We need a folding crop-spraying quadcopter for small growers and two-man contracting crews who work out of a pickup. It has to lift 20 litres (20 kg) of spray and stay up for at least six minutes on a full tank. Folded, it should fit a space 1.1 m long, 0.8 m wide and 0.95 m high. Two people lift it down, so keep it under 36 kg with the battery in and the tank empty. One person must be able to unfold it and swap the battery without tools. It must not take off with an arm unlocked, and it mustn't fall over on a 5° slope while it's half folded.

Spraying: at least 12 litres a minute in total and a swath of about 5 m. The crews hose these things down and chemicals get everywhere, so IP55. Our dealers stock chargers for 14-cell lithium packs (52 V nominal), 50 mm sprayer manifold flanges with their clamps, and 12 x 8 mm hose, so work with those.

Plan for 20,000 a year. It's a mid-priced machine: cost matters, but a cheap one that breaks in the season is no use to us. We have the usual network for this trade: sheet metal, machining, forging, welding, casting of every sort, extrusion, plastics and rubber moulding, composites, finishing, board assembly and the normal component catalogues.

---

**What has to be lifted**

I allow 32 kg for the machine, so take-off is 52 kg, or 510 N: 128 N per rotor. For gusts and climbing I want more than twice that and set the peak at 290 N per rotor.

Endurance sets the rotor size. Fourteen 15.5 Ah cells give 52.22 V × 15.5 Ah = 809 Wh. A 1,270 mm rotor should give 128 N for 7 N m at 1,460 rpm. That is 1.07 kW at each shaft, and about 6 kW from the pack with losses and spraying. Flying 6.6 minutes then takes 660 Wh and leaves a reserve. A 900 mm rotor would make a neater machine, but it has half the disc area. Its induced power rises by √2, and the flight drops below six minutes.

At 290 N the rotor needs 16 N m at 2,200 rpm. The direct-drive outrunner gives 8 N m continuously and 17 N m at peak, so it needs no gearbox. Lift passes from the shaft into the lower 6002 bearing, where 290 N is about a tenth of the static rating.

The blades are injection moulded in PPS-GF40. Glass-filled nylon is tougher, but it softens as it takes up moisture. The price is a more brittle blade in a strike. Each blade pulls 3.5 kN at top speed (0.22 kg at 0.30 m and 230 rad/s), so it turns on a bronze bush.

**A load that disappears**

The tank goes in the middle, with its sump about 20 mm behind the centre of lift. Emptying it moves the centre of gravity by about 20/52 × 20 = 8 mm. In the battery's place, 208 mm forward, the same liquid would move it by 80 mm. So the battery stands across the frame ahead of the tank, and the spray electronics sit behind.

The tank is blow moulded in HDPE. Rotational moulding would also make it, but its long cycle suits 20,000 a year badly. Blown walls vary, so only moulded outer faces and cut holes fit other parts. Three 40 kg load cells carry the tank and weigh the contents.

**Four long arms in a narrow space**

The arms are 620 mm long in front and 645 mm behind, on hinges only 570 mm apart, so folded arms on one side must overlap. Laying one pair outside the other adds at least a 136 mm motor per side, and the width passes 0.95 m. I stack them instead. The rear hinges sit 110 mm lower, and the side beams climb toward the nose to meet both.

That step alone is too small: the rear blades run 98 mm above their tube, while the front tube's underside would be at 85 mm. Leaning all fold axes 8° forward makes the folded front arms rise rearward and the rear arms drop forward. The tubes then lie about 190 mm apart in height. Opened, the front and rear rotor circles clear each other by some 40 mm.

Each arm is a 50 × 2 mm carbon tube, bonded and riveted into a cast root. At peak lift the bending where the rear tube leaves its socket is 290 N × 568 mm = 165 N m. On a section modulus of 3,480 mm³ that is 47 MPa, before the effect of the sensor holes and cable slot, which has to be worked out. An aluminium tube of that size would be stressed alike, but weighs about 0.23 kg more per arm.

An 8 mm bolt forms the hinge, and an over-centre lever on the other side of the tube pulls the faces shut. Disc springs keep its pull between 1.4 and 2.1 kN. Even the lower figure, 84 mm from the hinge bolt, gives 118 N m about the fold axis, against 17 N m of motor reaction and about 22 N m from the lift, which leans up to 7° off that axis. Across the axis, the lift's 290 N × 645 mm = 187 N m loads the faces and bolt, which remain to be calculated. A safety catch hooks over the lever. A magnet in the lever faces a switch on the tube only when the lever is shut, so the flight computer can refuse to start.

**Frame and legs**

A welded frame would lose strength beside its welds and need straightening. I use extruded 6063-T6: two side channels and three cross members with screw ports. The hinge screws pass through the side channel into the cross member and clamp all three together. The front cross member sees 172 N m, a nominal stress below 20 MPa.

Hinge seats and arm roots are gravity cast in A356 and machined where they fit. Thin parts such as bells, lids and levers are die-cast in A380. Brackets, guides and motor mounts are moulded in PA6-GF30, with metal sleeves under the motor screws so that creep doesn't loosen them.

Each landing hoop is one bent 25 × 1.5 mm tube. Its front leg comes down inside the folded spray lance, and the skid then runs outward.

**Making and spreading the mist**

A nozzle boom wide enough for the swath would need folding joints of its own. I hang two spinning-disc atomizers under the rear motors instead, nearly 1.4 m apart in the downwash. Each side has its own pump, driven by magnets through a closed cup, so it needs no shaft seal. At 6 L/min a side, the valve (Kv 0.7) costs (0.36/0.7)² = 0.26 bar.

The atomizer motors are the limit. Bringing 0.1 kg/s up to the rim speed of a 90 mm disc takes 0.32 N m at 15,000 rpm, and the motor gives 0.1 N m continuously. At full flow the discs therefore slow to about 4,700 rpm and the drops get coarser. Full speed holds to about 1.9 L/min a side.

The pump motors give 0.12 N m continuously and 0.25 N m at peak, below the 0.3 N m of their magnetic couplings. The camera servo gives 0.1 N m; a 35 g camera, even 50 mm off its axis, needs 0.02 N m.

**Wires, assembly, service**

The power board sits in the nose and carries the battery socket. The arm leads are 8 mm² silicone wire. Those for the rear run inside the side beams, and all pass through the hinge seats with a free loop. Lugs screw onto the controllers, so a motor or controller changes without soldering. Hoses run outside, in clips under the rear arms.

The frame, legs and rear box go together first, then the nose. Arms come from the bench with motors fitted, and their harnesses are drawn in after hanging. Tank, pumps, covers, propellers and battery follow. In the field, the battery drops between two guides and one catch holds it. The strainer comes out through a clamped drain cap.

**Against the brief**

- 20 kg: met, with 1,160 N of peak lift against 510 N. 20 litres: met, with about 21 litres inside the tank by my estimate, to be checked by filling one.
- Six minutes: not shown yet. I get 6.6, or about 6.2 if the machine weighs 34 kg, from an estimated 6 kW, which must be measured in flight.
- Folded size: met, at about 0.89 × 0.70 × 0.83 m over motor rims, blades and feet.
- Under 36 kg: too close to call. My sum of pieces and wires is nearer 34 kg than the 32 kg I allowed, so the first machine must be weighed.
- Unfolding and battery swap without tools: met, by hand levers and catches; one person's effort on them is to be measured.
- No take-off with an arm unlocked: all four levers are sensed; the interlock is to be tested.
- 5° slope, half folded: I estimate tipping at 8° rearward with the battery out, and 10° forward with it in; to be tested.
- 12 L/min and 5 m swath: to be tested, with coarser drops at full flow.
- IP55: to be tested. The electronics sit behind seals, but the motors are vented, so they are bought with their windings and magnets coated in resin. Resistance to the sprays isn't proven; the PC-ABS battery case needs soak tests under load.
- 14-cell pack, 50 mm flanges, 12 × 8 hose: met.
- 20,000 a year: the processes suit it. Cost: not costed. Lasting a season: open, until blades, arms and latches pass fatigue tests.

Three weak spots remain. A quadcopter can't stay up on three rotors, and its fall can hurt someone. Keeping people clear of that fall is missed so far. Before release the flight computer must be made to keep the machine inside a boundary, set back from the crew and the field's edge by the farthest it can travel while falling. That distance has to be worked out from height, speed, wind and the push of the rotors that still turn, and it may leave a strip unsprayed. The model doesn't have this boundary. Peaks of 350 A pass a 200 A battery connector and 240 A of fuses. That stays open even for seconds, since a burnt contact or blown fuse would drop the machine. So the flight computer must bring the motors down to an average of 8 N m, their continuous torque, which also keeps the current below 200 A; the model lacks this limit too. Heating tests on connector, fuses and motors have to set, before release, how long it may wait, and if that is too short for gusts, connector and fuses must grow; long climbs with a full tank are slower for it. I estimate blade flutter at 2,750 rpm or above, against a top speed of 2,200, and a whirl test has to prove it.

design.py (build123d, millimetres) builds the pieces and their assembly, and ends with product, the parts list, where each made piece names the folder of its shop programs. Part 1 of 4:

FILE: design.py
"""Folding 20-litre spraying quadcopter. X forward, Y left, Z up; the feet stand on z = 0."""
from functools import cache
from math import atan2, cos, degrees, hypot, radians, sin, sqrt, tan

from build123d import *


DRAFT, CORE_DRAFT, WALL, BOARD_T = 1, 2, 2.5, 1.6
PILOT, SCREW_CLEAR, BOSS_D = 2.3, 3.4, 7  # for 2.9 thread-forming screws and M3

# Frame
FRONT, REAR = (335, 618), (-235, 508)  # x and z of the two cross beams
RAKE = degrees(atan2(FRONT[1] - REAR[1], FRONT[0] - REAR[0]))
SKEW = 8  # the fold axes lean forward, so that the folded arms stack
FRAME_Y, BEAM_H, BEAM_W, BEAM_T, BEAM_FLANGE, BEAM_OVER = 152, 91, 16, 2.5, 5, 44
WEB_Y = FRAME_Y - BEAM_T
CROSS_W, CROSS_H, CROSS_T, PORT_WALL, PORT_THREAD = 84, 64, 2, 5.2, 16  # sections
MID_X, MID_W, MID_H, MID_PORT = 120, 24, 34, 11
SIDE_WINDOW, WINDOW_R = (80, -22, 10), 6  # inner end, foot and top of the cable windows in the cross beams
WINDOW_LAP, WINDOW_WAYS = 6, [(12, (122, 10)), (6.5, (112, 25))]  # the seals over those that face outside, and their holes
TWIN_D, TWIN_BORE, TWIN_PITCH = 12, 3.4, 5  # grommets for the thin leads
WEB_WINDOW = (2, 42)  # place and size of the cable way behind each hinge
TIE_X, TIE_GAP, TIE_LANE = {1: (-90, 50, 230), -1: (-90, 50, 243)}, 14, 15  # an upper and a lower lane of cable ties in the side beams

# Hinges and latches
FRONT_SPREAD, REAR_SPREAD = 59, 47  # open arm against the side beam
SEAT_SCREWS = [(u, v) for u in (-33, 33) for v in (-22, 22)]
SEAT_BASE, SEAT_HALF, FORK_HALF, LUG_FACE, LUG_R = 5, 39, 31, 37, 11
PIVOT_U, PIVOT_W, PIVOT_OFFSET, PIVOT_D = 34, 76, 38, 8
KNUCKLE_R, BUSH_D, BUSH_L, BUSH_FLANGE = 9, 10, 14, 1
KNUCKLE_HALF = FORK_HALF - BUSH_FLANGE - 0.1
ROOT_FLANGE, ROOT_L, ROOT_D, GLUE_GAP, RIVET_X, RIVET_D = 7, 77, 59, 0.1, 55, 4
LINK_AT, LINK_L, LINK_D = (-5, -46), 60, 6
EAR_X, EAR_END, CAM_R, CAM_THROW, PAST_CENTRE = (4, 14), -54, 12, 3, 10
BARREL_D, BARREL_L, LEVER_L, LEVER_OPEN, LEVER_END, LINK_OPEN = 12, 21, 85, 100, 117, -44
THRUST_T, SPRING_T, SPRING_CONE = 3, 0.8, 0.3  # washers and disc springs under the cam
STACK_L, CAM_LIFT = 2 * (THRUST_T + 2 * SPRING_T + SPRING_CONE), round(CAM_THROW * cos(radians(PAST_CENTRE)), 3)
BARREL_X = EAR_X[1] + STACK_L + CAM_R + CAM_LIFT
LOCK_X, LOCK_D = 50, 6  # along the lever: its magnet faces the Hall switch only when it is shut
SAFETY_X, SAFETY_W, SAFETY_T, SAFETY_ROOT, SAFETY_HOOK, SAFETY_OPEN = 68, 12, 2, -15, 3, 9  # the lever's safety catch
SAFETY_Y = LINK_AT[1] + BARREL_L / 2 + 0.3
REST_U, REST_SCREWS, REST_W = 180, (-36, -88), 16
REST_REACH, KEEPER_T, KEEPER_ROOT, KEEPER_WRAP, KEEPER_OPEN = PIVOT_W + PIVOT_OFFSET, 4.2, 8, 28, 5

# Arms
ARM_L, TUBE_D, TUBE_WALL, TUBE_OVER = (620, 620, 645, 645), 50, 2, 32
TUBE_R = TUBE_D / 2
MOUNT_L, MOUNT_W, MOUNT_H, LANCE_WAY, MOUNT_PILOT = 58, 80, 32, 16, 20
MOUNT_SCREWS = [(x, y) for x in (-22, 22) for y in (-33, 33)]
SLEEVE_D, MOUNT_NIP = 9, 0.2  # the screws tighten on metal sleeves, which are so much shorter than the nylon
GROMMET_X, GROMMET_BORE = 245, 13  # grips the harness in the tube
ANTENNA_X, ANTENNA_LEAN, HOSE_CLIPS, HOSE_D, CLIP_DROP = 345, 45, (225, 380), 12, 35
CLIP_X = ([ANTENNA_X], [ANTENNA_X], HOSE_CLIPS, HOSE_CLIPS)

# Landing gear
LEG_D, LEG_WALL, LEG_BEND, LEG_TOP, LEG_KNEE, SADDLE_H, SADDLE_BOLT = 25, 1.5, 62.5, -40, 62, 15, 22
LEG_Y, SKID_Y, SKID_Z, ARCH_Y, ARCH_Z = FRAME_Y + SADDLE_H, 325, 22, 298, 110
LEGS = ((208, 11), (-128, -24))  # x on the side beam, lean
SKID_X = (450, 165, 80, -105, -190, -368)
TOE_IN = degrees(atan2(SKID_Y - LEG_Y, SKID_X[0] - SKID_X[1]))  # the front legs come down inside the folded lances
FEET_X = (340, -246)  # the aircraft stands with either pair of arms folded
LEG_BOLTS = [(-SADDLE_BOLT, 0), (SADDLE_BOLT, 0)]
LEG_PLATE, LINER_D, LINER_WALL, LINER_X = (74, 24, 4), 21.7, 2.6, (-28, 50)  # behind the web and inside the leg
COMPASS_DOWN, COMPASS_H = 210, 20  # on the rear left leg, far from the pack's current

# Motors: heights from the motor's foot
STATOR_D, STATOR_BORE, STATOR_Z, STATOR_H = 100, 68, 15, 28
HUB_D, HUB_H, BEARING_D, BEARING_W, BEARING_Z, SHAFT_D = 112, 44, 32, 9, (6, 35), 15
BEARING_SEAT, SLIDING_SEAT, WAVE_H = BEARING_D - 0.02, BEARING_D + 0.02, 2  # N7 below; G7 above, where a wave spring lifts the outer ring
SHAFT_SHORT = 0.5  # the shaft ends inside the lower bearing, so that the retainer clamps the inner rings
BELL_D, BELL_BORE, BELL_Z, BELL_TOP, FAN_D, FAN_VANES, PEDESTAL = 116, 111, 13, 52, 136, 24, 58
CLAMP_SCREWS = [(x, y) for x in (-13, 13) for y in (-11, 11)]

# Propellers
ROTOR_D, BLADE_PIVOT, BLADE_ROOT_T, BLADE_EYE, PLATE_T, WASHER_T, BLADE_BOLT = 1270, 42, 6, 21, 4, 1.5, 10
BLADE_FOLD, BLADE_BUSH, BLADE_WEB = 95, 14, 4.5  # bush and web of the eye
CLAMP_GAP = BLADE_ROOT_T + 2 * WASHER_T
BLADE_Z = PEDESTAL + PLATE_T + CLAMP_GAP / 2
# radius, leading edge, chord, thickness, pitch, rise: 128 N for 7 N m at 1,460 rpm, 290 N for 16 N m at 2,200
BLADE_ROWS = [(90, 20, 42, 5.6, 3, 0), (110, 22, 51, 5.8, 10, 0), (135, 26, 67, 6.3, 17, 1), (175, 31, 84, 6.4, 20, 2), (240, 32, 86, 6.4, 18.5, 4), (320, 30, 79, 6.2, 15.5, 7),
              (410, 26, 68, 6, 13, 11), (500, 21, 57, 5.6, 11, 15), (570, 16, 47, 4.4, 10, 19), (612, 10, 37, 3.2, 9, 21), (ROTOR_D / 2, 0, 22, 2.2, 9, 22)]
ROTOR_TURNS = (-17, 11, -29, 14)  # front left, front right, rear left, rear right

# Speed controllers: heights from the tube's axis, or from the lid's foot for its board, ceiling, roof and hump
ESC_X, ESC_L, ESC_W, ESC_FLOOR, ESC_RIM, SEAL_T = -152, 124, 70, 27, 50, 1
ESC_LID_Z = ESC_RIM + 0.8 * SEAL_T
ESC_SCREWS = [(x, y) for x in (-57, 57) for y in (-30, 30)]
STRAP_X = 12
STRAP_SCREWS = [(STRAP_X + x, y) for x in (-13, 13) for y in (-30.5, 30.5)]
ESC_SLOT = (-58, -12, 24)  # cable way from the tube
ESC_BOARD, ESC_BOARD_Z = (104, 54), 1
FET_X, FET_H, FET_PAD = (11, 33), 2.3, 1.5  # the transistors squeeze soft pads by 0.4 against the lid
ESC_CEILING = ESC_BOARD_Z + BOARD_T + FET_H + FET_PAD - 0.4
ESC_ROOF, ESC_HUMP, LENS_X, LIGHT_PIPE = ESC_CEILING + 2.2, 19, -47.5, 4
ESC_BOARD_SCREWS = [(x, y) for x in (-47, 10, 38) for y in (-22, 22)]  # four of them stand round the transistors
PHASE_PITCH, PHASE_Z, PHASE_D = 8.5, 42, 6.4
TERMINALS = [(0, -6), (0, 6), *[(22, 12 * k) for k in (-1, 0, 1)]]  # minus, plus and the phases are screwed on from below
TERMINAL_H, TERMINAL_HOLE, LUG_T, ESC_CAN_X = 7, 4.2, 1, -46

# Tank
TANK_X, TANK_HALF, TANK_CUTS, TANK_WALL = (-215, 148), 168, (48, 60), 2.8
TANK_TOP, TANK_SLOPE, TANK_CROWN = 668, 4, 2
WELL_HALF, WELL_R, SUMP_X, SUMP_Z, OUTLET_D, OUTLET_Z = 131, 22, -25, 325, 50, 298  # lower half
NECK_X, NECK_D, NECK_Z, MOUTH_D = -119, 144, 708, 105
NECK_LEAD, THREAD_FOOT, THREAD_H, THREAD_BASE, THREAD_TIP = 14, 19, 2.5, 3, 1.4  # two starts of one turn
CAP_LUGS, LUG_ARC = (70, 160), 40  # where the cap's thread segments begin along each start, and their length
SPOUT_D, FLANGE_T, FLANGE_SLOPE = 40, 3, 20  # clamp flanges, as on 1-inch sprayer manifolds
CAP_D, CAP_SKIRT, TOWER_D, TOWER_H, FILLER_D, GASKET_T = 158, 36, 62, 32, 40, 2
GASKET_SET, FOAM_T = 0.8 * GASKET_T, 2.5
FOAM_SUNK = (FOAM_T - GASKET_SET) / 2
VENTS, TETHER_X = (-70, -25, 30), -42
LEVEL_AT, BREATHER_AT = (20, -24), (30, -108)
LEVEL_L = 300  # the float follows the liquid down into the sump
CELL_X, CELL_Y, CELL_H, CELL_PAD, CELL_SCREWS = -183, 70, 13, 1.5, (42, 56)  # load cells
FOOT_H, METER_FEET, METER_PORT, MESH_T = 13, (418, 482), 15, 0.5
FRONT_FOOT_W, FRONT_FOOT_L, FRONT_FOOT_RIB = 26, 70, 2.5  # the flange of the tank's front foot
CELL_WAYS = [(CELL_X - 68, side * (CELL_Y + 28)) for side in (1, -1)]
CELL_TOP = REAR[1] + CROSS_H / 2 + CELL_PAD + CELL_H
SHOULDER_Z = CELL_TOP + FOOT_H - CELL_X * tan(radians(RAKE)) - CELL_Y * tan(radians(DRAFT))  # under the tank's upper half, at x = y = 0
MID_TOP = SHOULDER_Z + MID_X * tan(radians(RAKE)) - FOOT_H - CELL_H - CELL_PAD

# Pumps: lengths along their axis from the tee's middle
PUMP_Z, TEE_END, TEE_THREAD, UNION_PITCH, UNION_L, COLLAR_D, COLLAR_HALF = OUTLET_Z - 34, 50, 28, 1.5, 13, 40, 12
TEE_SEAT, TEE_BARREL, SCREEN_D, SCREEN_SEAT = OUTLET_Z - PUMP_Z - GASKET_SET, 34, 22, 5
PUMP_FRONT, PUMP_PARTING, PUMP_JOINT, CUP_END, PUMP_MOTOR_Z = 70, 78, 85, 109, 126
PUMP_BOLT_R, PUMP_PORT, PUMP_PORT_END, PUMP_MOTOR_L, SPINDLE_D = 32.5, 10, 48, 40, 4
MAGNET_Z, MAGNET_L, IMPELLER_BORE = PUMP_JOINT + 4, 16, SPINDLE_D + 2
PORT_BORE = [(0, 17), (3.1, 17), (3.4, PUMP_PORT_END)]
PUMP_AIM, PUMP_MOTOR_SCREWS = 15, [(-12.5, 0), (12.5, 0)]

# Lances: heights from the tube's axis
STEM_FLANGE, STEM_END, SHELL_END, VALVE_X, VALVE_L, SPINNER_D, SPINNER_L = 5, -185, -255, -26, 66.8, 28, 36
DISC_D, DISC_Z, DISC_GAP, DISC_TEETH, DISC_PEGS, DISC_HUB = 90, -277, 5, 36, 37, 5
STEM_SCREWS = [(0, -10.5), (0, 10.5)]
FEED_SCREWS, SPINNER_SCREWS = [(-8, -28), (-8, 28)], [(0, -8), (0, 8)]

# Battery: x from its middle
BATTERY_X, PACK_L, PACK_W, CASE_L, CASE_W = 208, 106, 250, 100, 224
PACK_FLOOR, PACK_RIM, PACK_TOP, PACK_FLANGE, PACK_BOARD_Z = 430, 636, 664, 3, 642
POUCHES, POUCH, POUCH_PAD, TAB_X, TAB_W = 14, (86, 13, 196), 2, 15, 16
POUCH_Y = [(k - (POUCHES - 1) / 2) * (POUCH[1] + POUCH_PAD) for k in range(POUCHES)]
PLUG_X, BLADE_PITCH, BLADE_SLOT, BUTTON_AT, HANDLE_X, HANDLE_HALF = 68, 22, (13, 3), (30, 66), -14, 82
PACK_SCREWS = [(x, y) for x in (-42, 42) for y in (-120, 120)]
PACK_BOARD_SCREWS = [(0, -117), (0, 117)]
PLUG_HALF, CATCH_HOOK, CATCH_OPEN = 52, 4.6, 6.5
PLUG_SCREWS = [(PLUG_X, 5 - PLUG_HALF), (PLUG_X, PLUG_HALF - 5)]
SOCKET_BODY = (20, 64, 2)
GUIDE_Y, GUIDE_SCREWS = PACK_W / 2 + 0.4, [(x, z) for x in (-43, 43) for z in (571, 615)]
CASE_DRAFT, LID_Z, LID_THREAD = 0.7, PACK_RIM + 0.8 * SEAL_T, 8
SWITCH_AT, BRIDGE, BRIDGE_PAD = (38, -61.5), (20, 24, 16), 1.25  # a bar takes the main switch's heat up into the lid
BRIDGE_Z = (PACK_BOARD_Z + BOARD_T + PACK_TOP - WALL - BRIDGE[2]) / 2

# Nose
NOSE_X, NOSE_HALF, NOSE_FLOOR, NOSE_TOP = (283, 497), 165, 545, 690
NOSE_RIM, SHELF_Z, SHELF_T = FRONT[1] - CROSS_H / 2, FRONT[1] + CROSS_H / 2, 2
DECK_Z, BULKHEAD_X = SHELF_Z + SHELF_T, FRONT[0] + CROSS_W / 2
NOSE_ROWS = [(660, 8, 2), (671, 13, 5), (680, 23, 12), (686, 37, 27), (NOSE_TOP, 58, 58)]  # height, set-back of the front, of the sides
TRAY_SCREWS = [(x, y) for x in (310, 350) for y in (-54, 54)]
COVER_SCREWS = [(x, side * y) for x, y in ((402, 104), (426, 82)) for side in (1, -1)]
POWER_BOARD, POWER_Z = (265, 450, 38), 556
POWER_SCREWS = [(x, y) for x in (296, 378) for y in (-33, 33)] + [(445, 0)]
JUNCTION_BOARD, JUNCTION_SCREWS, SPACER_L = (52, 150), [(x, y) for x in (-20, 6) for y in (-70, 70)], 6
RADIO_X, RADIO_BOARD, RADIO_SCREWS = 461, (34, 104), [(0, -47), (0, 47)]
FLIGHT_X, FLIGHT_PLUG_Y, RTK_AT, RTK_D = 343, 30, (335, 122), 40
IMU_X, IMU = -29, (24, 24, 12)  # under the hump of the flight computer's lid
RADAR_X, RADOME, RADAR_SCREWS, RADAR_BASE = (408, -248), (56, 84, 58), [(0, -47), (0, 47)], 3
SHELF_WAYS, SHELF_HALF = [(405, -70), (405, 70)], 134
DAM_X, DAM_T, TRAY_RIM = BULKHEAD_X + 10.5, 3.4, NOSE_RIM - GASKET_SET  # a wall inside the cover shuts the boards in
CORNER_SEAL, CORNER_SUNK = (20, 65, 20), 2.2  # its free size, and what it gives on either face
CAMERA_AT, SERVO_Y, LAMP_AT, VISION_X = (412, 0, 507), 40, (412, 112), 466  # under the chin
CHIN_SCREWS = [(CAMERA_AT[0] + x, SERVO_Y + 6) for x in (-9, 9)] + [(LAMP_AT[0], side * LAMP_AT[1] + y) for side in (1, -1) for y in (-12, 12)] + [(VISION_X, -35), (VISION_X, 35)]
CAMERA_TIE = [(CAMERA_AT[0] + 13, y) for y in (-60, -52)]
CHIN_WAYS = [(CAMERA_AT[0], SERVO_Y + 10), (CAMERA_AT[0], -56), (LAMP_AT[0], LAMP_AT[1]), (LAMP_AT[0], -LAMP_AT[1]), (VISION_X, 0)]

# Spray electronics under the rear beam: x down, z rearward from the rim
REAR_BOX, REAR_BOARD, REAR_BOARD_Z = (100, 200, 46), (66, 176), -36
REAR_BOARD_SCREWS = [(x, y) for x in (-28, 28) for y in (-83, 0, 83)]
SHIELD_SCREWS = [(x, y) for x in (-36, 36) for y in (-102, 102)]
BOX_EARS, BOX_WAY = [(y, z) for y in (-112, 112) for z in (-22,)], (38, 84)
BOX_NOTCH, BOX_LEADS = 22, [(3.4, (4, -12)), (3.4, (-4, -12)), (5.5, (-14, -12)), (5.5, (14, -12)), (2, (0, -2.5))]  # flow meter, compass, pumps, and a drain


# ---------------------------------------------------------------- sketches and features
ADD, CUT, KEEP = Mode.ADD, Mode.SUBTRACT, Mode.INTERSECT
ALONG_X = Plane.YZ  # sketch in y and z, depth along x
ALONG_Y = Plane.XZ  # sketch in x and z, depth along -y


def sind(angle):
    return sin(radians(angle))


def cosd(angle):
    return cos(radians(angle))


def tand(angle):
    return tan(radians(angle))


def around(radius, count, start=0):
    return [(radius * cosd(start + 360 * k / count), radius * sind(start + 360 * k / count)) for k in range(count)]


def rect(length, width, r=0, at=((0, 0),)):
    with BuildSketch() as sketch:
        with Locations(*at):
            RectangleRounded(length, width, r) if r else Rectangle(length, width)
    return sketch.sketch


def span(x0, x1, y0, y1, r=0):
    return rect(x1 - x0, y1 - y0, r, [((x0 + x1) / 2, (y0 + y1) / 2)])


def disc(d, at=((0, 0),)):
    with BuildSketch() as sketch:
        with Locations(*at):
            Circle(d / 2)
    return sketch.sketch


def spokes(r0, r1, width, count, start=0):
    with BuildSketch() as sketch:
        with PolarLocations((r0 + r1) / 2, count, start):
            Rectangle(r1 - r0, width)
    return sketch.sketch


def outline(points):
    """A polygon; a third number rounds that corner."""
    if sum(a[0] * b[1] - a[1] * b[0] for a, b in zip(points, [*points[1:], points[0]])) < 0:
        points = points[::-1]
    with BuildSketch() as sketch:
        Polygon(*[p[:2] for p in points], align=None)
        for x, y, r in (p for p in points if len(p) == 3):
            fillet(sketch.vertices().sort_by_distance((x, y, 0))[0], r)
    return sketch.sketch


def both_sides(half):
    """The corners of an outline that is symmetric about its first axis."""
    return [*half, *[(p[0], -p[1], *p[2:]) for p in half[::-1] if p[1]]]


def flatted(d, flat):
    return disc(d) - span(flat, d, -d, d)


def hexagon(across_flats):
    return outline(around(across_flats / sqrt(3), 6))


def pad(sketch, start, end, draft=0, on=Plane.XY, mode=ADD):
    """Extrudes a sketch from start to end; with draft it narrows on the way."""
    base = Plane(on.offset(start).origin, on.x_dir, on.z_dir * (end - start))
    prisms = [Solid.extrude(face.moved(on.offset(start).location), on.z_dir * (end - start)) for face in sketch.faces()]
    if draft:
        prisms = [prism.draft(prism.faces().filter_by(base, reverse=True), base, draft) for prism in prisms]
    add(prisms, mode=mode)


def pocket(sketch, start, end, draft=0, on=Plane.XY):
    pad(sketch, start, end, draft, on, CUT)


def pilots(places, start, end):
    """Moulded holes for thread-forming screws."""
    pocket(disc(PILOT + 0.1, places), start, end, 0.6)


def parted(sketch, low, parting, high, draft=DRAFT, on=Plane.XY):
    """A pad that narrows both ways from a parting plane."""
    pad(sketch, parting, high, draft, on)
    pad(sketch, parting, low, draft, on)


def turned(profile, on=Plane.XY, mode=ADD):
    """Revolves (radius, height) corners about the plane's normal."""
    revolve(outline(profile).moved(on.location * Plane.XZ.location).faces(), Axis(on.origin, on.z_dir), mode=mode)


def lofted(sections, on=Plane.XY, mode=ADD, ruled=True):
    """Lofts through (sketch, height) pairs."""
    loft([sketch.face().moved(on.offset(height).location) for sketch, height in sections], ruled=ruled, mode=mode)


def ring(outer, bore, height):
    with BuildPart() as part:
        pad(disc(outer), 0, height)
        if bore:
            pocket(disc(bore), 0, height)
    return part.part


def slots(length, width, at):
    with BuildSketch() as sketch:
        with Locations(*at):
            SlotOverall(length, width)
    return sketch.sketch


def bare_board(sketch, screws, *openings):
    with BuildPart() as part:
        pad(sketch, 0, BOARD_T)
        for opening in (disc(3.2, screws), *openings):
            pocket(opening, 0, BOARD_T)
    return part.part


def flat_seal(corners, thickness, *openings):
    with BuildPart() as part:
        pad(outline(corners), 0, thickness)
        for opening in openings:
            pocket(opening, 0, thickness)
    return part.part


# ---------------------------------------------------------------- where the limbs lie
ARMS, FRONT_ARMS, REAR_ARMS, SIDES = range(4), (0, 1), (2, 3), (1, -1)  # front left, front right, rear left, rear right
FLIP = Rot(180, 0, 0)
UPRIGHT = (1, -1, -1, 1)  # hinges that fold the other way are the same pieces upside down; also each rotor's sense
SPREADS = (FRONT_SPREAD, FRONT_SPREAD, REAR_SPREAD, REAR_SPREAD)


def point(place, x=0, y=0, z=0):
    return [round(v, 3) for v in (place * Pos(x, y, z)).position]


def way(place, x=0, y=0, z=0):
    return [round(v, 6) for v in ((place * Pos(x, y, z)).position - place.position).normalized()]


def beam_z(x):
    return REAR[1] + (x - REAR[0]) * tand(RAKE)


def on_web(x, z, side):
    """A place on a side beam's outer face, z outward."""
    return Pos(x, side * FRAME_Y, z) * Rot(-90 * side, 0, 0)


def seat_at(arm):
    """x toward the folded arm, y along the fold axis, z outward."""
    (x, z), toward = (FRONT, -1) if arm in FRONT_ARMS else (REAR, 1)
    side = SIDES[arm % 2]
    return Plane((x, side * FRAME_Y, z), (toward * cosd(SKEW), 0, -toward * sind(SKEW)), (0, side, 0)).location


def butt(spread):
    """The butt face in its seat: x along the open arm, y toward the pivot, z along the fold axis."""
    return Plane((PIVOT_U, 0, PIVOT_W), (-cosd(spread), 0, sind(spread)), (0, 1, 0)).location * Pos(0, -PIVOT_OFFSET, 0)


def link_pin(spread):
    return tuple(point(butt(spread), *LINK_AT)[::2])


def root_at(arm):
    return seat_at(arm) * butt(SPREADS[arm])


def righted(arm, x, y):
    """A place on the root fitting with z upward."""
    return root_at(arm) * Pos(x, y, 0) * Rot(90 - 90 * UPRIGHT[arm], 0, 0)


def beside_lever(arm, x):
    """On the tube's axis, so far along the latch lever: z upward, the lever toward -y."""
    return righted(arm, BARREL_X + x, 0) * Rot(0, 0, 90 - 90 * UPRIGHT[arm])


def tube_at(arm):
    """x along the arm from the butt face, y level."""
    along = Plane(root_at(arm)).x_dir
    return Plane(root_at(arm).position, along, along.cross(Vector(0, 0, 1).cross(along))).location


def tube_roll(arm):
    """The angle about the tube from the motor's axis to the fold axis."""
    _, y, z = way(tube_at(arm).inverse() * righted(arm, 0, 0), z=1)
    return degrees(atan2(-y, z))


def tip_at(arm):
    return tube_at(arm) * Pos(ARM_L[arm], 0, 0)


def motor_at(arm):
    return tip_at(arm) * Pos(0, 0, MOUNT_H)


def heading(arm):
    x, y, _ = way(tube_at(arm), x=1)
    return degrees(atan2(y, x))


def rotor_at(arm):
    return motor_at(arm) * Rot(0, 0, ROTOR_TURNS[arm] - heading(arm))


def blades_at(arm):
    return [rotor_at(arm) * Rot(0, 0, turn) * Pos(BLADE_PIVOT, 0, BLADE_Z) for turn in (0, 180)]


def esc_at(arm):
    return tip_at(arm) * Pos(ESC_X, 0, 0)


def clip_at(arm, x):
    """Antennas lean away from the fold; hoses hang straight under the tube."""
    return tube_at(arm) * Pos(x, 0, 0) * Rot(-ANTENNA_LEAN * UPRIGHT[arm] * (arm in FRONT_ARMS), 0, 0)


def rest_at(arm):
    """Under the folded tube, with -y toward the side beam's middle."""
    return seat_at(arm) * Pos(REST_U, 0, 0) * Rot(0, 0, 180 * (arm % 2))


def leg_at(leg, side):
    """On the leg's axis between its saddles: x down the leg, z outward."""
    x, lean = leg
    return Plane((x, side * LEG_Y, beam_z(x)), (sind(lean), 0, -cosd(lean)), (0, side, 0)).location


def hoop_corners(side):
    front, rear = ([tuple(point(leg_at(leg, side), x)) for x in (LEG_TOP, LEG_KNEE)] for leg in LEGS)
    skid = [(x, side * ARCH_Y, ARCH_Z) if k in (2, 3) else (x, side * (SKID_Y if k else LEG_Y), SKID_Z) for k, x in enumerate(SKID_X)]
    return front + skid + rear[::-1]


def compass_at():
    """On the axis of the rear left leg: x down the leg, z inward."""
    skid, knee = (Vector(corner) for corner in hoop_corners(1)[-3:-1])
    down = (skid - knee).normalized()
    return Plane(knee + down * COMPASS_DOWN, down, down.cross(down.cross(Vector(0, 1, 0)))).location


# ---------------------------------------------------------------- frame
BEAM_AT = Pos(REAR[0], 0, REAR[1]) * Rot(0, -RAKE, 0)
BEAM_ENDS = (-BEAM_OVER / cosd(RAKE), (FRONT[0] - REAR[0] + BEAM_OVER) / cosd(RAKE))
MID_PORTS = [(MID_X, MID_TOP - MID_H / 2 + z) for z in (-MID_PORT, MID_PORT)]


def side_section(side):
    half, lip = BEAM_H / 2, FRAME_Y - BEAM_W
    return outline([(side * p[0], *p[1:]) for p in both_sides([(WEB_Y, half - BEAM_FLANGE, 1.5), (lip, half - BEAM_FLANGE, 1), (lip, half, 1), (FRAME_Y, half, 3)])])


def web_holes():
    """(diameter, along the beam, across it) of each hole in a side beam."""
    holes = [(6.6, point(seat_at(arm), *p)) for arm in (0, 2) for p in SEAT_SCREWS]
    holes += [(WEB_WINDOW[1], point(seat_at(arm), WEB_WINDOW[0])) for arm in (0, 2)]
    holes += [(4.5, point(rest_at(arm), 0, y)) for arm in (0, 2) for y in REST_SCREWS]
    holes += [(5.5, point(leg_at(leg, 1), x)) for leg in LEGS for x in (-SADDLE_BOLT, SADDLE_BOLT)]
    holes += [(6.6, (x, 0, z)) for x, z in MID_PORTS] + [(4.5, (BATTERY_X + x, 0, z)) for x, z in GUIDE_SCREWS]
    holes += [(5.5, (x, 0, beam_z(x) + lane * TIE_LANE + z * TIE_GAP / 2)) for lane in SIDES for x in TIE_X[lane] for z in SIDES]
    return [(d, *point(BEAM_AT.inverse(), *p)[::2]) for d, p in holes]


def side_beam(side):
    (start, end), lean = BEAM_ENDS, BEAM_H * tand(RAKE)
    with BuildPart() as part:
        pad(side_section(side), start - 20, end + 20, on=ALONG_X)
        pad(outline([(start - lean, -BEAM_H), (end - lean, -BEAM_H), (end + lean, BEAM_H), (start + lean, BEAM_H)]), -200, 200, on=ALONG_Y, mode=KEEP)  # upright ends
        for d in {hole[0] for hole in web_holes()}:
            pocket(disc(d, [hole[1:] for hole in web_holes() if hole[0] == d]), -side * FRAME_Y, -side * (WEB_Y - 1), on=ALONG_Y)
    return part.part


def make_left_beam():
    return side_beam(1)


def make_right_beam():
    return side_beam(-1)


def ported_box(width, height, ports):
    """A hollow extrusion with ports at the core size of M6."""
    with BuildSketch() as void:
        RectangleRounded(width - 2 * CROSS_T, height - 2 * CROSS_T, 1)
        for x, z in ports:
            sideways = width / 2 - abs(x) < height / 2 - abs(z)
            with Locations(Pos(x, z) * Rot(0, 0, degrees(atan2(0, x) if sideways else atan2(z, 0))) * Pos(PORT_WALL, 0)):
                SlotCenterToCenter(2 * PORT_WALL, 2 * PORT_WALL, mode=CUT)
    with BuildSketch() as section:
        RectangleRounded(width, height, 2.5)
        add(void.sketch, mode=CUT)
        add(disc(5, ports), mode=CUT)
    return section.sketch


def cross_ports():
    return [tuple(point(Rot(0, SKEW, 0), u, 0, v)[::2]) for u, v in SEAT_SCREWS]


def mid_ports():
    return [(0, -MID_PORT), (0, MID_PORT)]


def cross_member(width, height, ports):
    with BuildPart() as part:
        pad(ported_box(width, height, ports), -WEB_Y, WEB_Y, on=ALONG_Y)
        for side in SIDES:
            pocket(disc(6, ports), side * WEB_Y, side * (WEB_Y - PORT_THREAD), on=ALONG_Y)
    return part.part


def end_windows(wall):
    """(y0, y1, z0, z1) of the cable windows in a cross beam's front (1) or rear (-1) wall."""
    inner, low, high = SIDE_WINDOW
    return [(*sorted((side * inner, side * (WEB_Y + 10))), *sorted((wall * low, wall * high))) for side in SIDES]


def drop_windows():
    """(x0, x1, y0, y1) of the windows over the rear box."""
    return [(-29, -5, *sorted((side * BOX_WAY[0], side * BOX_WAY[1]))) for side in SIDES]


def flight_screws():
    return [(FLIGHT_X - y, x) for x, y in ESC_SCREWS]


def front_beam_holes():
    """(diameter, x, y) in the top and the bottom wall."""
    top = [(PILOT, *p) for p in flight_screws()] + [(25, FLIGHT_X, FLIGHT_PLUG_Y)] + [(10.5, RTK_AT[0], side * RTK_AT[1]) for side in SIDES]
    return [[(d, x - FRONT[0], y) for d, x, y in wall] for wall in (top, [(3.4, *p) for p in TRAY_SCREWS])]


def rear_beam_holes():
    top = [(PILOT, RADAR_X[1] + x, y) for x, y in RADAR_SCREWS] + [(14, RADAR_X[1], 0)]
    top += [(3.4, CELL_X - x, side * CELL_Y) for side in SIDES for x in CELL_SCREWS] + [(TWIN_D, *at) for at in CELL_WAYS]
    return [[(d, x - REAR[0], y) for d, x, y in wall] for wall in (top, [(3.4, *point(p)[:2]) for p in box_ears_at()])]


def cross_beam(walls, holes, drops=()):
    with BuildPart() as part:
        add(cross_member(CROSS_W, CROSS_H, cross_ports()))
        for wall in walls:
            for window in end_windows(wall):
                pocket(span(*window, WINDOW_R), wall * CROSS_W / 2, wall * (CROSS_W / 2 - 3), on=ALONG_X)
        for window in drops:
            pocket(span(*window, WINDOW_R), -CROSS_H / 2, 3 - CROSS_H / 2)
        for side, wall in zip(SIDES, holes):
            for d, x, y in wall:
                pocket(disc(d, [(x, y)]), side * CROSS_H / 2, side * (CROSS_H / 2 - 4))
    return part.part


def make_front_beam():
    with BuildPart() as part:
        add(cross_beam(SIDES, front_beam_holes()))
        pocket(disc(PILOT, [(y, x) for x, y in JUNCTION_SCREWS]), CROSS_W / 2, CROSS_W / 2 - 4, on=ALONG_X)
    return part.part


def make_rear_beam():
    return cross_beam([1], rear_beam_holes(), drop_windows())


def make_middle_beam():
    with BuildPart() as part:
        add(cross_member(MID_W, MID_H, mid_ports()))
        pocket(disc(12), -MID_H, MID_H)  # reaches the tank's screw
        pocket(disc(3.4, [(0, y) for y in CELL_SCREWS]), MID_H / 2, 0)
    return part.part


def window_seal_corners():
    """x from the aircraft's middle, y from the window's foot."""
    inner, low, high = SIDE_WINDOW
    return [(inner - WINDOW_LAP, -WINDOW_LAP, 6), (WEB_Y, -WINDOW_LAP), (WEB_Y, high - low + WINDOW_LAP), (inner - WINDOW_LAP, high - low + WINDOW_LAP, 6)]


def window_seal(ways):
    """Self-adhesive; it stretches round the harnesses."""
    return flat_seal(window_seal_corners(), GASKET_T, *[disc(d, [at]) for d, at in ways])


def make_left_window_seal():
    return window_seal(WINDOW_WAYS[:1])


def make_right_window_seal():
    return window_seal(WINDOW_WAYS)


def make_twin_grommet():
    r = TWIN_D / 2 + 0.15
    with BuildPart() as part:
        turned([(0, 1.5), (r + 2, 1.5), (r + 2, 0), (r, 0), (r, -2.5), (r - 0.5, -3), (0, -3)])
        pocket(disc(TWIN_BORE, around(TWIN_PITCH / 2, 2)), 1.5, -3)
    return part.part


# ---------------------------------------------------------------- hinges and latches
def seat_near(spread):
    """Where the seat's wall stands on the latch side."""
    return round(point(butt(spread), 0, -30)[0])


def butt_ends(spread):
    return [(u, PIVOT_W + (u - PIVOT_U) / tand(spread)) for u in (seat_near(spread), PIVOT_U - LUG_R - 1)]


def seat_way(spread):
    """The cable way through the seat."""
    return span(seat_near(spread) + 3.5, PIVOT_U - LUG_R - 4.5, -FORK_HALF, FORK_HALF, 4)


def seat_casting(spread):
    near, far, top = seat_near(spread), PIVOT_U - LUG_R - 1, PIVOT_W + LUG_R
    link_u, link_w = link_pin(spread)
    (_, low), (_, high) = butt_ends(spread)
    with BuildPart() as part:
        pad(outline([(near - 1, 0), (PIVOT_U + LUG_R + 2, 0), (PIVOT_U + LUG_R, top, LUG_R), (far + 0.4, top, LUG_R), (far, high), (near, low)]), -40, 40, on=ALONG_Y)
        pad(rect(200, 2 * SEAT_HALF), 0, top, DRAFT, mode=KEEP)
        pocket(span(far - 0.4, 70, 1 - FORK_HALF, FORK_HALF - 1), top, SEAT_BASE, DRAFT)
        pad(outline(both_sides([(min(link_u - 14, -42), 27, 6), (-28, SEAT_HALF + 1, 6), (PIVOT_U + LUG_R + 3, SEAT_HALF + 1, 3)])), 0, SEAT_BASE, 3)
        pad(rect(near + 15 - link_u, 7, 1.5, [((near + link_u - 9) / 2, v) for v in (-7.7, 7.7)]), SEAT_BASE, link_w + 7, DRAFT)  # fork for the swing bolt
        swing = spread + LINK_OPEN
        pad(span(link_u - 12, link_u - 8, -7, 7), SEAT_BASE, link_w + 8.2 * tand(swing) - LINK_D / 2 / cosd(swing), DRAFT)  # and its stop
        pocket(outline([(3, -70), (30, -70), (30, 0), (0, 0), (0, -32), (3, -38)]), -12, 12, on=Plane(butt(spread)))
        pocket(seat_way(spread), 0, top, DRAFT)
    return part.part


def hinge_seat(spread):
    with BuildPart() as part:
        add(seat_casting(spread))
        for v0, v1 in ((-50, -LUG_FACE), (-FORK_HALF, FORK_HALF), (LUG_FACE, 50)):
            pocket(span(-10, 60, v0, v1), PIVOT_W - LUG_R - 1, PIVOT_W + LUG_R)
        pocket(disc(PIVOT_D, [(PIVOT_U, PIVOT_W)]), -SEAT_HALF, SEAT_HALF, on=ALONG_Y)
        pocket(disc(LINK_D, [link_pin(spread)]), -12, 12, on=ALONG_Y)
        pocket(disc(6.6, SEAT_SCREWS), 0, SEAT_BASE)
    return part.part


def make_front_seat():
    return hinge_seat(FRONT_SPREAD)


def make_rear_seat():
    return hinge_seat(REAR_SPREAD)


def root_casting():
    edge = PIVOT_OFFSET - LUG_R - 6
    with BuildPart() as part:
        pad(outline(both_sides([(-31, 36, 8), (edge, 36, 3), (edge, 27), (PIVOT_OFFSET, 27)])), 0, ROOT_FLANGE, CORE_DRAFT, ALONG_X)
        pad(disc(ROOT_D), ROOT_FLANGE, ROOT_L, DRAFT, ALONG_X)
        with BuildPart():  # knuckle, with stock on its ends
            pad(disc(2 * KNUCKLE_R, [(0, PIVOT_OFFSET)]), -32, 32)
            pad(span(PIVOT_OFFSET, PIVOT_OFFSET + KNUCKLE_R + 0.3, -16, 16), 0, 6.5, CORE_DRAFT, ALONG_X)  # the casting is fed here
            pad(span(PIVOT_OFFSET, PIVOT_OFFSET + KNUCKLE_R + 0.3, -16, 16), 0, -6.5, CORE_DRAFT, ALONG_X)
            pad(outline(both_sides([(-10, KNUCKLE_HALF + 1), (0, KNUCKLE_HALF + 1.4), (10, KNUCKLE_HALF + 1)])), -60, 0, on=ALONG_Y, mode=KEEP)
        floor = LINK_AT[1] + LINK_D / 2
        pad(outline(both_sides([(floor, 3.5, 2), (EAR_END, 3.5, 1.5), (EAR_END, 12, 3), (-22, 16)])), *EAR_X, CORE_DRAFT, ALONG_X)  # forked ear under the cam
        turned([(0, 0), (21.5, 0), (21, ROOT_FLANGE + 0.5), (TUBE_R - 2.2, ROOT_FLANGE + 0.5), (TUBE_R - 1, ROOT_L), (0, ROOT_L)], ALONG_X, CUT)
    return part.part


def make_root_fitting():
    with BuildPart() as part:
        add(root_casting())
        bore = TUBE_R + GLUE_GAP
        turned([(0, ROOT_FLANGE), (bore, ROOT_FLANGE), (bore, ROOT_L - 0.6), (bore + 0.6, ROOT_L), (0, ROOT_L)], ALONG_X, CUT)
        for side in SIDES:
            pocket(disc(2 * KNUCKLE_R + 2, [(0, PIVOT_OFFSET)]), side * KNUCKLE_HALF, side * SEAT_HALF)
        pocket(disc(BUSH_D, [(0, PIVOT_OFFSET)]), -SEAT_HALF, SEAT_HALF)
        pocket(disc(RIVET_D, [(RIVET_X, 0)]), -SEAT_HALF, SEAT_HALF)
    return part.part


def make_pivot_bush():
    bore, seat = PIVOT_D / 2 + 0.04, BUSH_D / 2 + 0.02
    with BuildPart() as part:
        turned([(bore, BUSH_FLANGE - 0.4), (bore + 0.4, BUSH_FLANGE), (KNUCKLE_R, BUSH_FLANGE), (KNUCKLE_R, 0), (seat, 0), (seat, 1 - BUSH_L), (seat - 0.4, -BUSH_L), (bore, -BUSH_L)])
    return part.part


def cam_centre():
    return -CAM_THROW * cosd(PAST_CENTRE), CAM_THROW * sind(PAST_CENTRE)


def lever_casting():
    """About the barrel nut. The cam is past centre when the handle's web lies on the bolt's end."""
    parting, seat, half, web, top = cam_centre()[1], LINK_D / 2, BARREL_L / 2, CAM_R - CAM_THROW, CAM_R + 2
    with BuildPart() as part:
        pad(disc(2 * CAM_R, [cam_centre()]) + disc(LOCK_D + 3, [(LOCK_X, parting)]), -11, 11, on=ALONG_Y)
        pad(outline([(0, parting), (LEVER_L, parting), (LEVER_L - 1, seat + 2.5, 3), (25, seat + 3.5, 30), (0, CAM_R - 0.5)]), -11, 11, on=ALONG_Y)
        pad(outline([(half, parting), (half - 0.5, top), (0.5 - half, top), (-half, parting), (0.5 - half, 1 - top), (half - 0.5, 1 - top)]), -20, LEVER_L, on=ALONG_X, mode=KEEP)
        pocket(outline([(4.2, 1 - top), (3.4, seat), (3.9, top), (-3.9, top), (-3.4, seat), (-4.2, 1 - top)]), -20, web + 1, on=ALONG_X)
        pocket(outline([(web, seat), (web + 3, seat), (web + 7, top), (web, top)]), -3.4, 3.4, on=ALONG_Y)
        pocket(span(web, LOCK_X - 6, -3.5, 3.5) + span(LOCK_X + 6, LEVER_L - 5, -3.5, 3.5), parting, seat, CORE_DRAFT)
    return part.part


def make_latch_lever():
    with BuildPart() as part:
        add(lever_casting())
        pocket(disc(BARREL_D), -12, 12, on=ALONG_Y)
        pocket(disc(LOCK_D + 0.1, [(LOCK_X, cam_centre()[1])]), -12, 12, on=ALONG_Y)
    return part.part


def make_lever_catch():
    """Springs over the tube. Its hook snaps over the shut lever, and a thumb must press it aside before the lever can rise."""
    half, face, hook, back = SAFETY_W / 2, SAFETY_Y, SAFETY_Y - SAFETY_HOOK, SAFETY_Y + SAFETY_T
    leaf = [(-19, SAFETY_ROOT - 3.5), (face, SAFETY_ROOT - 3.5, 3), (face, 6.1), (hook, 6.1), (hook, 7), (face, 13), (face, 22), (back, 22), (back, SAFETY_ROOT, 1), (-19, SAFETY_ROOT)]
    with BuildPart() as part:
        parted(disc(TUBE_D + 2 * WALL), -half, 0, half, on=ALONG_X)
        parted(outline(leaf), -half, 0, half, on=ALONG_X)
        turned([(0, -half), (TUBE_R + 0.08, -half), (TUBE_R, 0), (TUBE_R + 0.08, half), (0, half)], ALONG_X, CUT)
        parted(span(-TUBE_R - 1, TUBE_WALL - TUBE_R, -2, 2), -2, 0, 2, on=ALONG_X)  # peg in the tube's wall
        pocket(outline([(-9, 13.5), (0, 14), (9, 13.5), (9, 40), (-9, 40)]), -40, 40)
    return part.part


def make_barrel_nut():
    """Set along the swing bolt by half turns, which keeps the disc springs between 1.4 and 2.1 kN."""
    with BuildPart() as part:
        pad(disc(BARREL_D - 0.06), -BARREL_L / 2, BARREL_L / 2)
        chamfer(part.edges().filter_by(GeomType.CIRCLE), 0.4)
        pocket(disc(LINK_D), -BARREL_D, BARREL_D, on=ALONG_X)
    return part.part


def rest_moulding():
    reach, (top, low) = REST_REACH, REST_SCREWS
    strut = outline([(low - 7, 0), (top + 7, 0), (top + 7, 4), (top - 11, 4, 2), (top - 11, 30, 10), (KEEPER_ROOT - 2, reach - TUBE_R - 2), (0, reach - 10), (-30, reach - 10), (low + 9, 34, 10), (low + 9, 4, 2), (low - 7, 4)])
    keeper = disc(TUBE_D + 2 * KEEPER_T, [(0, reach)]) & span(0, TUBE_D, 0, reach + TUBE_R * sind(KEEPER_WRAP))
    with BuildSketch() as coring:
        add(strut - disc(TUBE_D, [(0, reach)]))
        offset(amount=-WALL)
        add(span(low, top, 31, 31 + 0.6 * WALL), mode=CUT)
    with BuildPart() as part:
        parted(strut + keeper, -REST_W / 2, 0, REST_W / 2, 0.5, ALONG_X)
        turned([(0, -9), (TUBE_R + 0.1, -9), (TUBE_R, 0), (TUBE_R + 0.1, 9), (0, 9)], Plane((0, 0, reach), z_dir=(1, 0, 0)), CUT)
        for side in SIDES:
            pocket(coring.sketch, side * REST_W / 2, side * WALL / 2, DRAFT, ALONG_X)
    return part.part


def make_arm_rest():
    """Stops the folded tube; its keeper springs over it and holds it with 60 N."""
    with BuildPart() as part:
        add(rest_moulding())
        pocket(disc(4.5, [(0, y) for y in REST_SCREWS]), -1, 5)
    return part.part


# ---------------------------------------------------------------- landing gear
def feet_at(side):
    """On the skid's axis: x along it, z outward."""
    return [Pos(x, side * (SKID_Y - (x - SKID_X[1]) * tand(toe)), SKID_Z) * Rot(-90 * side, toe, 0) for x, toe in zip(FEET_X, (TOE_IN, 0))]


def hoop_holes(side):
    """(diameter, place) of the cross holes, drilled along the place's z."""
    return [(5.3, leg_at(leg, side) * Pos(at)) for leg in LEGS for at in LEG_BOLTS] + [(4.5, place) for place in feet_at(side) + [compass_at()] * (side > 0)]


def hoop(side):
    corners = hoop_corners(side)
    with BuildPart() as part:
        with BuildLine() as path:
            start = Vector(corners[0])
            for before, corner, after in zip(corners, corners[1:], corners[2:]):
                into, out = (Vector(corner) - before).normalized(), (Vector(after) - corner).normalized()
                setback = LEG_BEND * tand(into.get_angle(out) / 2)
                straight = Line(start, Vector(corner) - into * setback)
                start = TangentArc(straight @ 1, Vector(corner) + out * setback, tangent=into) @ 1
            Line(start, corners[-1])
        with BuildSketch(Plane(corners[0], z_dir=Vector(corners[1]) - corners[0])):
            Circle(LEG_D / 2)
            Circle(LEG_D / 2 - LEG_WALL, mode=CUT)
        sweep(path=path.wire())
        for d, place in hoop_holes(side):
            pocket(disc(d), -LEG_D, LEG_D, on=Plane(place))
    return part.part


def make_left_hoop():
    return hoop(1)


def make_right_hoop():
    return hoop(-1)


def make_leg_saddle():
    with BuildPart() as part:
        pad(rect(62, 20, 5), SADDLE_H, 9.2, CORE_DRAFT)
        pocket(disc(LEG_D), -40, 40, on=ALONG_X)
        pocket(disc(5.5, LEG_BOLTS), 0, SADDLE_H)
    return part.part


def make_leg_plate():
    """Leads the leg's moment past the thin web into the side beam's flanges."""
    length, width, thickness = LEG_PLATE
    with BuildPart() as part:
        pad(rect(length, width, 4), 0, thickness)
        pocket(disc(5.5, LEG_BOLTS), 0, thickness)
    return part.part


def liner_section():
    return disc(LINER_D) - disc(LINER_D - 2 * LINER_WALL)


def make_leg_liner():
    """Bonded into the leg, where the bolts would crush it and their holes weaken it."""
    with BuildPart() as part:
        pad(liner_section(), *LINER_X, on=ALONG_X)
        pocket(disc(5.5, LEG_BOLTS), -LINER_D, LINER_D)
    return part.part


def foot_moulding():
    with BuildPart() as part:
        lofted([(rect(52, 34, 4), -SKID_Z), (rect(50, 33.6, 4), -14), (rect(16, 32, 4), 8)])
        pocket(outline([(-LEG_D / 2, 0), (LEG_D / 2, 0), (LEG_D / 2 + 0.3, 9), (-LEG_D / 2 - 0.3, 9)]), -30, 30, on=ALONG_X)
        pocket(disc(LEG_D), -30, 30, on=ALONG_X)
        with BuildPart(mode=CUT):  # tread
            pad(rect(9, 27, 2, [(x, 0) for x in (-6, 6)]), -SKID_Z, -9, DRAFT)
            pad(rect(7, 27, 2, [(x, 0) for x in (-17.5, 17.5)]), -SKID_Z, -13, DRAFT)
            pocket(disc(LEG_D + 6), -30, 30, on=ALONG_X)
    return part.part


def make_foot():
    with BuildPart() as part:
        add(foot_moulding())
        pocket(disc(4.5), -20, 20, on=ALONG_Y)
    return part.part


# ---------------------------------------------------------------- arms
def make_motor_saddle():
    """Half of a motor mount, cored from its flat back down to a shell round the tube."""
    gap = 0.6
    with BuildPart() as part:
        pad(rect(MOUNT_L, MOUNT_W, 7), gap, MOUNT_H, 0.5)
        with BuildPart(mode=CUT):
            pad(rect(30.6, MOUNT_W - 6, 2) + rect(8.6, 25, 2, [(x, y) for x in (-22, 22) for y in (-13.8, 13.8)]), MOUNT_H, gap + 3, 0.5)
            pocket(disc(TUBE_D + 6), -MOUNT_L, MOUNT_L, on=ALONG_X)
        pocket(disc(TUBE_D), -MOUNT_L, MOUNT_L, on=ALONG_X)
        pad(disc(MOUNT_PILOT), TUBE_R + 1, TUBE_R - 4, 0.5)  # keys the motor upright on the tube
        pocket(disc(SLEEVE_D + 0.65, MOUNT_SCREWS), 0, MOUNT_H, 0.5)
        pocket(disc(LANCE_WAY), MOUNT_H, 0, DRAFT)
    return part.part


def mount_sleeve(nylon):
    return ring(SLEEVE_D, 6.4, nylon - MOUNT_NIP)


def make_tube_cap():
    bore = TUBE_R - TUBE_WALL
    with BuildPart() as part:
        turned([(0, 12), (TUBE_R - 2, 12, 7), (TUBE_R + 1, 2), (TUBE_R + 1, 0), (bore - 0.05, 0), (bore - 0.15, -9), (bore - 0.8, -10), (bore - 2, -10), (bore - 2.4, 10, 5), (0, 10)])
    return part.part


def make_harness_grommet():
    """Slit, to go round the harness. Its neck plugs a side beam, its rim an arm tube."""
    neck, rim, bore = WEB_WINDOW[1] / 2 + 0.1, TUBE_R - TUBE_WALL + 0.1, GROMMET_BORE / 2
    with BuildPart() as part:
        turned([(bore + 0.5, -3), (rim, -3), (rim, 0), (neck, 0), (neck, BEAM_T), (neck - 3, BEAM_T), (neck - 3.5, 0), (bore + 3.5, 0), (bore + 3, BEAM_T), (bore, BEAM_T)])
        pocket(span(0, rim + 1, -0.5, 0.5), BEAM_T, -3, DRAFT)
    return part.part


def make_arm_clip():
    """Springs over the tube; its eye takes a hose or an antenna."""
    with BuildPart() as part:
        parted(disc(TUBE_D + 5), -8, 0, 8)
        parted(disc(HOSE_D + 5, [(0, -CLIP_DROP)]), -8, 0, 8)
        parted(span(-2, 2, -CLIP_DROP, -TUBE_R), -8, 0, 8)
        for d, y in ((TUBE_D, 0), (HOSE_D, -CLIP_DROP)):
            turned([(0, -8), (d / 2 + 0.08, -8), (d / 2, 0), (d / 2 + 0.08, 8), (0, 8)], Plane((0, y, 0)), CUT)
        parted(span(-2, 2, -TUBE_R - 1, TUBE_WALL - TUBE_R), -2, 0, 2)  # peg in the tube's wall
        pocket(outline([(13.5, -9), (14, 0), (13.5, 9), (40, 9), (40, -9)]), -40, 40, on=ALONG_X)
    return part.part

# ---------------------------------------------------------------- motors
def hub_casting():
    seat, bore, stock = STATOR_BORE / 2, BEARING_D / 2, 0.4
    low, high = BEARING_Z[0] + BEARING_W - stock, BEARING_Z[1] - WAVE_H + stock
    with BuildPart() as part:
        turned([(bore - 0.2, 0), (HUB_D / 2, 0), (HUB_D / 2 - 0.3, 7), (HUB_D / 2 - 2.7, 7), (HUB_D / 2 - 3, 3, 1), (seat + 2, 3, 1), (seat + 1.7, STATOR_Z + stock), (seat + 0.8, STATOR_Z + stock),
                (seat + 0.3, HUB_H), (seat - 2, HUB_H), (seat - 3.1, 3, 1.5), (bore + 4, 3, 1.5), (bore + 2.9, HUB_H), (bore - 0.3, HUB_H), (bore - 0.8, high), (bore - 1.6, high),
                (bore - 2.2, (low + high) / 2), (bore - 1.6, low), (bore - 0.9, low)])
        pad(spokes(bore + 1, seat - 0.5, 3.6, 6, 30), 3, HUB_H - 6, 1.5)
        pad(disc(13, MOUNT_SCREWS), 3, STATOR_Z - 4.5, 3)
        pocket(disc(4.4, MOUNT_SCREWS), STATOR_Z - 4.5, 0, CORE_DRAFT)
        pocket(disc(12, [p for k, p in enumerate(around(45, 12)) if k not in (2, 4, 6, 8, 10)]), 3, 0, 5)  # cooling air
        pocket(span(-70, -seat - 4, -13, 13, 3), 8, 0, 4)  # way of the phase leads
    return part.part


def make_stator_hub():
    seat, bore, low = STATOR_BORE / 2 - 0.02, BEARING_SEAT / 2, BEARING_Z[0] + BEARING_W
    sliding, high = SLIDING_SEAT / 2, BEARING_Z[1] - WAVE_H
    with BuildPart() as part:
        add(hub_casting())
        turned([(seat - 0.5, HUB_H), (seat, HUB_H - 0.5), (seat, STATOR_Z), (seat + 4, STATOR_Z), (seat + 4, HUB_H)], mode=CUT)
        turned([(0, HUB_H), (sliding + 0.5, HUB_H), (sliding, HUB_H - 0.5), (sliding, high), (0, high)], mode=CUT)
        turned([(0, 0), (bore + 0.5, 0), (bore, 0.5), (bore, low), (0, low)], mode=CUT)
        pocket(disc(6, MOUNT_SCREWS), 0, STATOR_Z)
    return part.part


def bell_casting():
    roof, bore, skirt = BELL_TOP - WALL, BELL_BORE / 2, BELL_D / 2
    shoulder = STATOR_Z + STATOR_H
    with BuildPart() as part:
        turned([(7.1, PEDESTAL + 0.4), (23, PEDESTAL + 0.4), (25, BELL_TOP + 1, 2), (FAN_D / 2 - 0.3, BELL_TOP - 0.5, 1), (FAN_D / 2, roof), (skirt + 0.6, roof), (skirt, BELL_Z), (bore - 0.3, BELL_Z),
                (bore - 1.1, shoulder - 0.4), (bore - 2, shoulder - 0.4), (bore - 2.3, roof, 1), (22.5, roof + 1, 1), (21, PEDESTAL - 3, 1), (11, PEDESTAL - 3, 1), (10, HUB_H - 0.4), (6.4, HUB_H - 0.4)])
        pad(spokes(skirt - 1, FAN_D / 2 - 0.5, 2, FAN_VANES), roof, roof - 8, CORE_DRAFT)
        pad(disc(11, CLAMP_SCREWS), PEDESTAL - 2, roof - 1.5, 3)
        pocket(disc(3.8, CLAMP_SCREWS), PEDESTAL + 0.4, roof - 1.5, CORE_DRAFT)
        pocket(disc(9, around(33, 8, 22.5)), BELL_TOP + 2, roof, 5)  # cooling air
    return part.part


def make_bell():
    with BuildPart() as part:
        add(bell_casting())
        bore = BELL_BORE / 2
        turned([(0, BELL_Z), (bore + 0.5, BELL_Z), (bore, BELL_Z + 0.5), (bore, STATOR_Z + STATOR_H), (12, STATOR_Z + STATOR_H), (12, HUB_H), (SHAFT_D / 2, HUB_H),
                (SHAFT_D / 2, PEDESTAL), (30, PEDESTAL), (30, PEDESTAL + 1), (0, PEDESTAL + 1)], mode=CUT)
        pocket(disc(5, CLAMP_SCREWS), PEDESTAL, HUB_H)
    return part.part


def shaft_profile():
    """From the lower end to the head: bearing journal m5, press seat, head."""
    r, foot = SHAFT_D / 2, BEARING_Z[0] + SHAFT_SHORT
    return [(r - 0.5, foot), (r + 0.005, foot + 0.5), (r + 0.005, HUB_H), (r + 0.025, HUB_H + 1), (r + 0.025, PEDESTAL), (10, PEDESTAL), (10, PEDESTAL + 3)]


def make_motor_shaft():
    foot = shaft_profile()[0][1]
    with BuildPart() as part:
        turned([(0, foot + 18.5), (2.5, foot + 17), (2.5, foot + 14), (3, foot + 14), (3, foot), *shaft_profile(), (0, PEDESTAL + 3)])
    return part.part


def make_bearing_spacer():
    """Between the inner rings, so that the retainer's screw doesn't clamp through the balls."""
    return ring(SHAFT_D + 4, SHAFT_D + 0.1, BEARING_Z[1] - BEARING_Z[0] - BEARING_W)


def make_shaft_retainer():
    return ring(20, 6.4, 2)


# ---------------------------------------------------------------- propellers
def clamp_outline():
    end = BLADE_PIVOT + 17
    return both_sides([(-end, 15, 12), (0, 23, 40), (end, 15, 12)])


def make_clamp_plate():
    with BuildPart() as part:
        pad(outline(clamp_outline()), 0, PLATE_T)
        pocket(disc(20.2), 0, PLATE_T)  # centres on the shaft's head
        pocket(disc(5.5, CLAMP_SCREWS), 0, PLATE_T)
        pocket(disc(BLADE_BOLT + 0.1, around(BLADE_PIVOT, 2)), 0, PLATE_T)
    return part.part


def make_clamp_spacer():
    return ring(9, 5.5, CLAMP_GAP)


def make_blade_washer():
    return ring(30, BLADE_BOLT + 0.3, WASHER_T)


def make_blade_bush():
    """Spreads the blade's 3.5 kN of pull over its eye."""
    r, half, bore = BLADE_BUSH / 2 + 0.02, BLADE_ROOT_T / 2 - 0.1, BLADE_BOLT / 2 + 0.03
    return revolved(both_sides([(bore, half), (r - 0.4, half), (r, half - 0.4)]))


def blade_sections(hand):
    """Upper and lower points of each section, from the leading edge back; the first three are the flat root."""
    steps = [(k / 10) ** 1.6 for k in range(11)]
    sections = []
    for x in (14, 24, 34):
        half = [BLADE_ROOT_T / 2 - 0.3 - (1 - 2 * s) ** 4 for s in steps]
        sections.append([[(x, hand * (BLADE_EYE - 1) * (1 - 2 * s), face * h) for s, h in zip(steps, half)] for face in SIDES])
    for radius, lead, chord, thick, pitch, rise in BLADE_ROWS:
        faces, land = [], max(0.45, (130 - radius) / 27)  # the blunt edges run out from the root
        for face in SIDES:
            flat = [(lead - s * chord, 0.12 * chord * (s * (1 - s) - 0.2) + face * (land + (thick / 2 - land) * sind(600 * s ** 0.7 * (1 - s) ** 3.5))) for s in steps]
            faces.append([(radius - BLADE_PIVOT, hand * y * cosd(pitch), rise + z + y * sind(pitch)) for y, z in flat])
        sections.append(faces)
    return sections


def aerofoil(upper, lower):
    knots = list(range(len(upper)))
    top, bottom = (Edge.make_spline([Vector(p) for p in side], parameters=knots) for side in (upper, lower[::-1]))
    return Face(Wire([top, Edge.make_line(upper[-1], lower[-1]), bottom, Edge.make_line(lower[0], upper[0])]))


def blade(hand):
    """About its pivot, along +x. Its sections carry their mass at 35% of the chord, which keeps flutter above 1.2 times the top speed."""
    inner = BLADE_EYE - WALL
    coring = (disc(2 * inner) + span(0, inner, -inner, inner)) - disc(BLADE_BUSH + 7) - spokes(0, 2 * BLADE_EYE, WALL, 6)
    with BuildPart() as part:
        loft([aerofoil(*section) for section in blade_sections(hand)])
        parted(outline(both_sides([(-BLADE_EYE, BLADE_EYE, BLADE_EYE - 2), (BLADE_EYE, BLADE_EYE)])), -BLADE_ROOT_T / 2, 0, BLADE_ROOT_T / 2, CORE_DRAFT)
        pocket(disc(BLADE_BUSH), -BLADE_ROOT_T, BLADE_ROOT_T)
        for side in SIDES:
            pocket(coring, side * BLADE_ROOT_T / 2, side * BLADE_WEB / 2, 5)
    return part.part


def make_blade_ccw():
    return blade(1)


def make_blade_cw():
    return blade(-1)


# ---------------------------------------------------------------- speed controllers
def make_controller_tray():
    floor = ESC_FLOOR + WALL
    with BuildPart() as part:
        pad(rect(ESC_L, ESC_W, 6), ESC_RIM, ESC_FLOOR, DRAFT)
        x, y = ESC_L / 2 - WALL, ESC_W / 2 - WALL
        pocket(outline(both_sides([(-x, y - 6), (6 - x, y - 6, 3), (6 - x, y), (x - 6, y), (x - 6, y - 6, 3), (x, y - 6)])), ESC_RIM, floor, DRAFT)
        pocket(disc(4.5, ESC_SCREWS), ESC_FLOOR, ESC_RIM - 13, DRAFT)
        pad(disc(BOSS_D, STRAP_SCREWS), ESC_FLOOR, 1, 0.5)
        pad(rect(WALL, 58, at=[(x, 0) for x, _ in STRAP_SCREWS[::2]]), ESC_FLOOR, 6, 0.5)  # saddle ribs
        x0, x1, width = ESC_SLOT
        pad(span(x0 - WALL, x1 + WALL, -width / 2 - WALL, width / 2 + WALL, 10), ESC_FLOOR, 18, DRAFT)  # collar round the cable way
        pocket(disc(TUBE_D), -ESC_L, ESC_L, on=ALONG_X)
        pocket(span(x0, x1, -width / 2, width / 2, 8), floor, 15, DRAFT)
        pocket(grommet_outline(), ESC_L / 2 - 4, ESC_L / 2 + 1, on=ALONG_X)
        pilots(ESC_SCREWS, ESC_RIM, ESC_RIM - 11)
        pilots(STRAP_SCREWS, 1, 11)
    return part.part
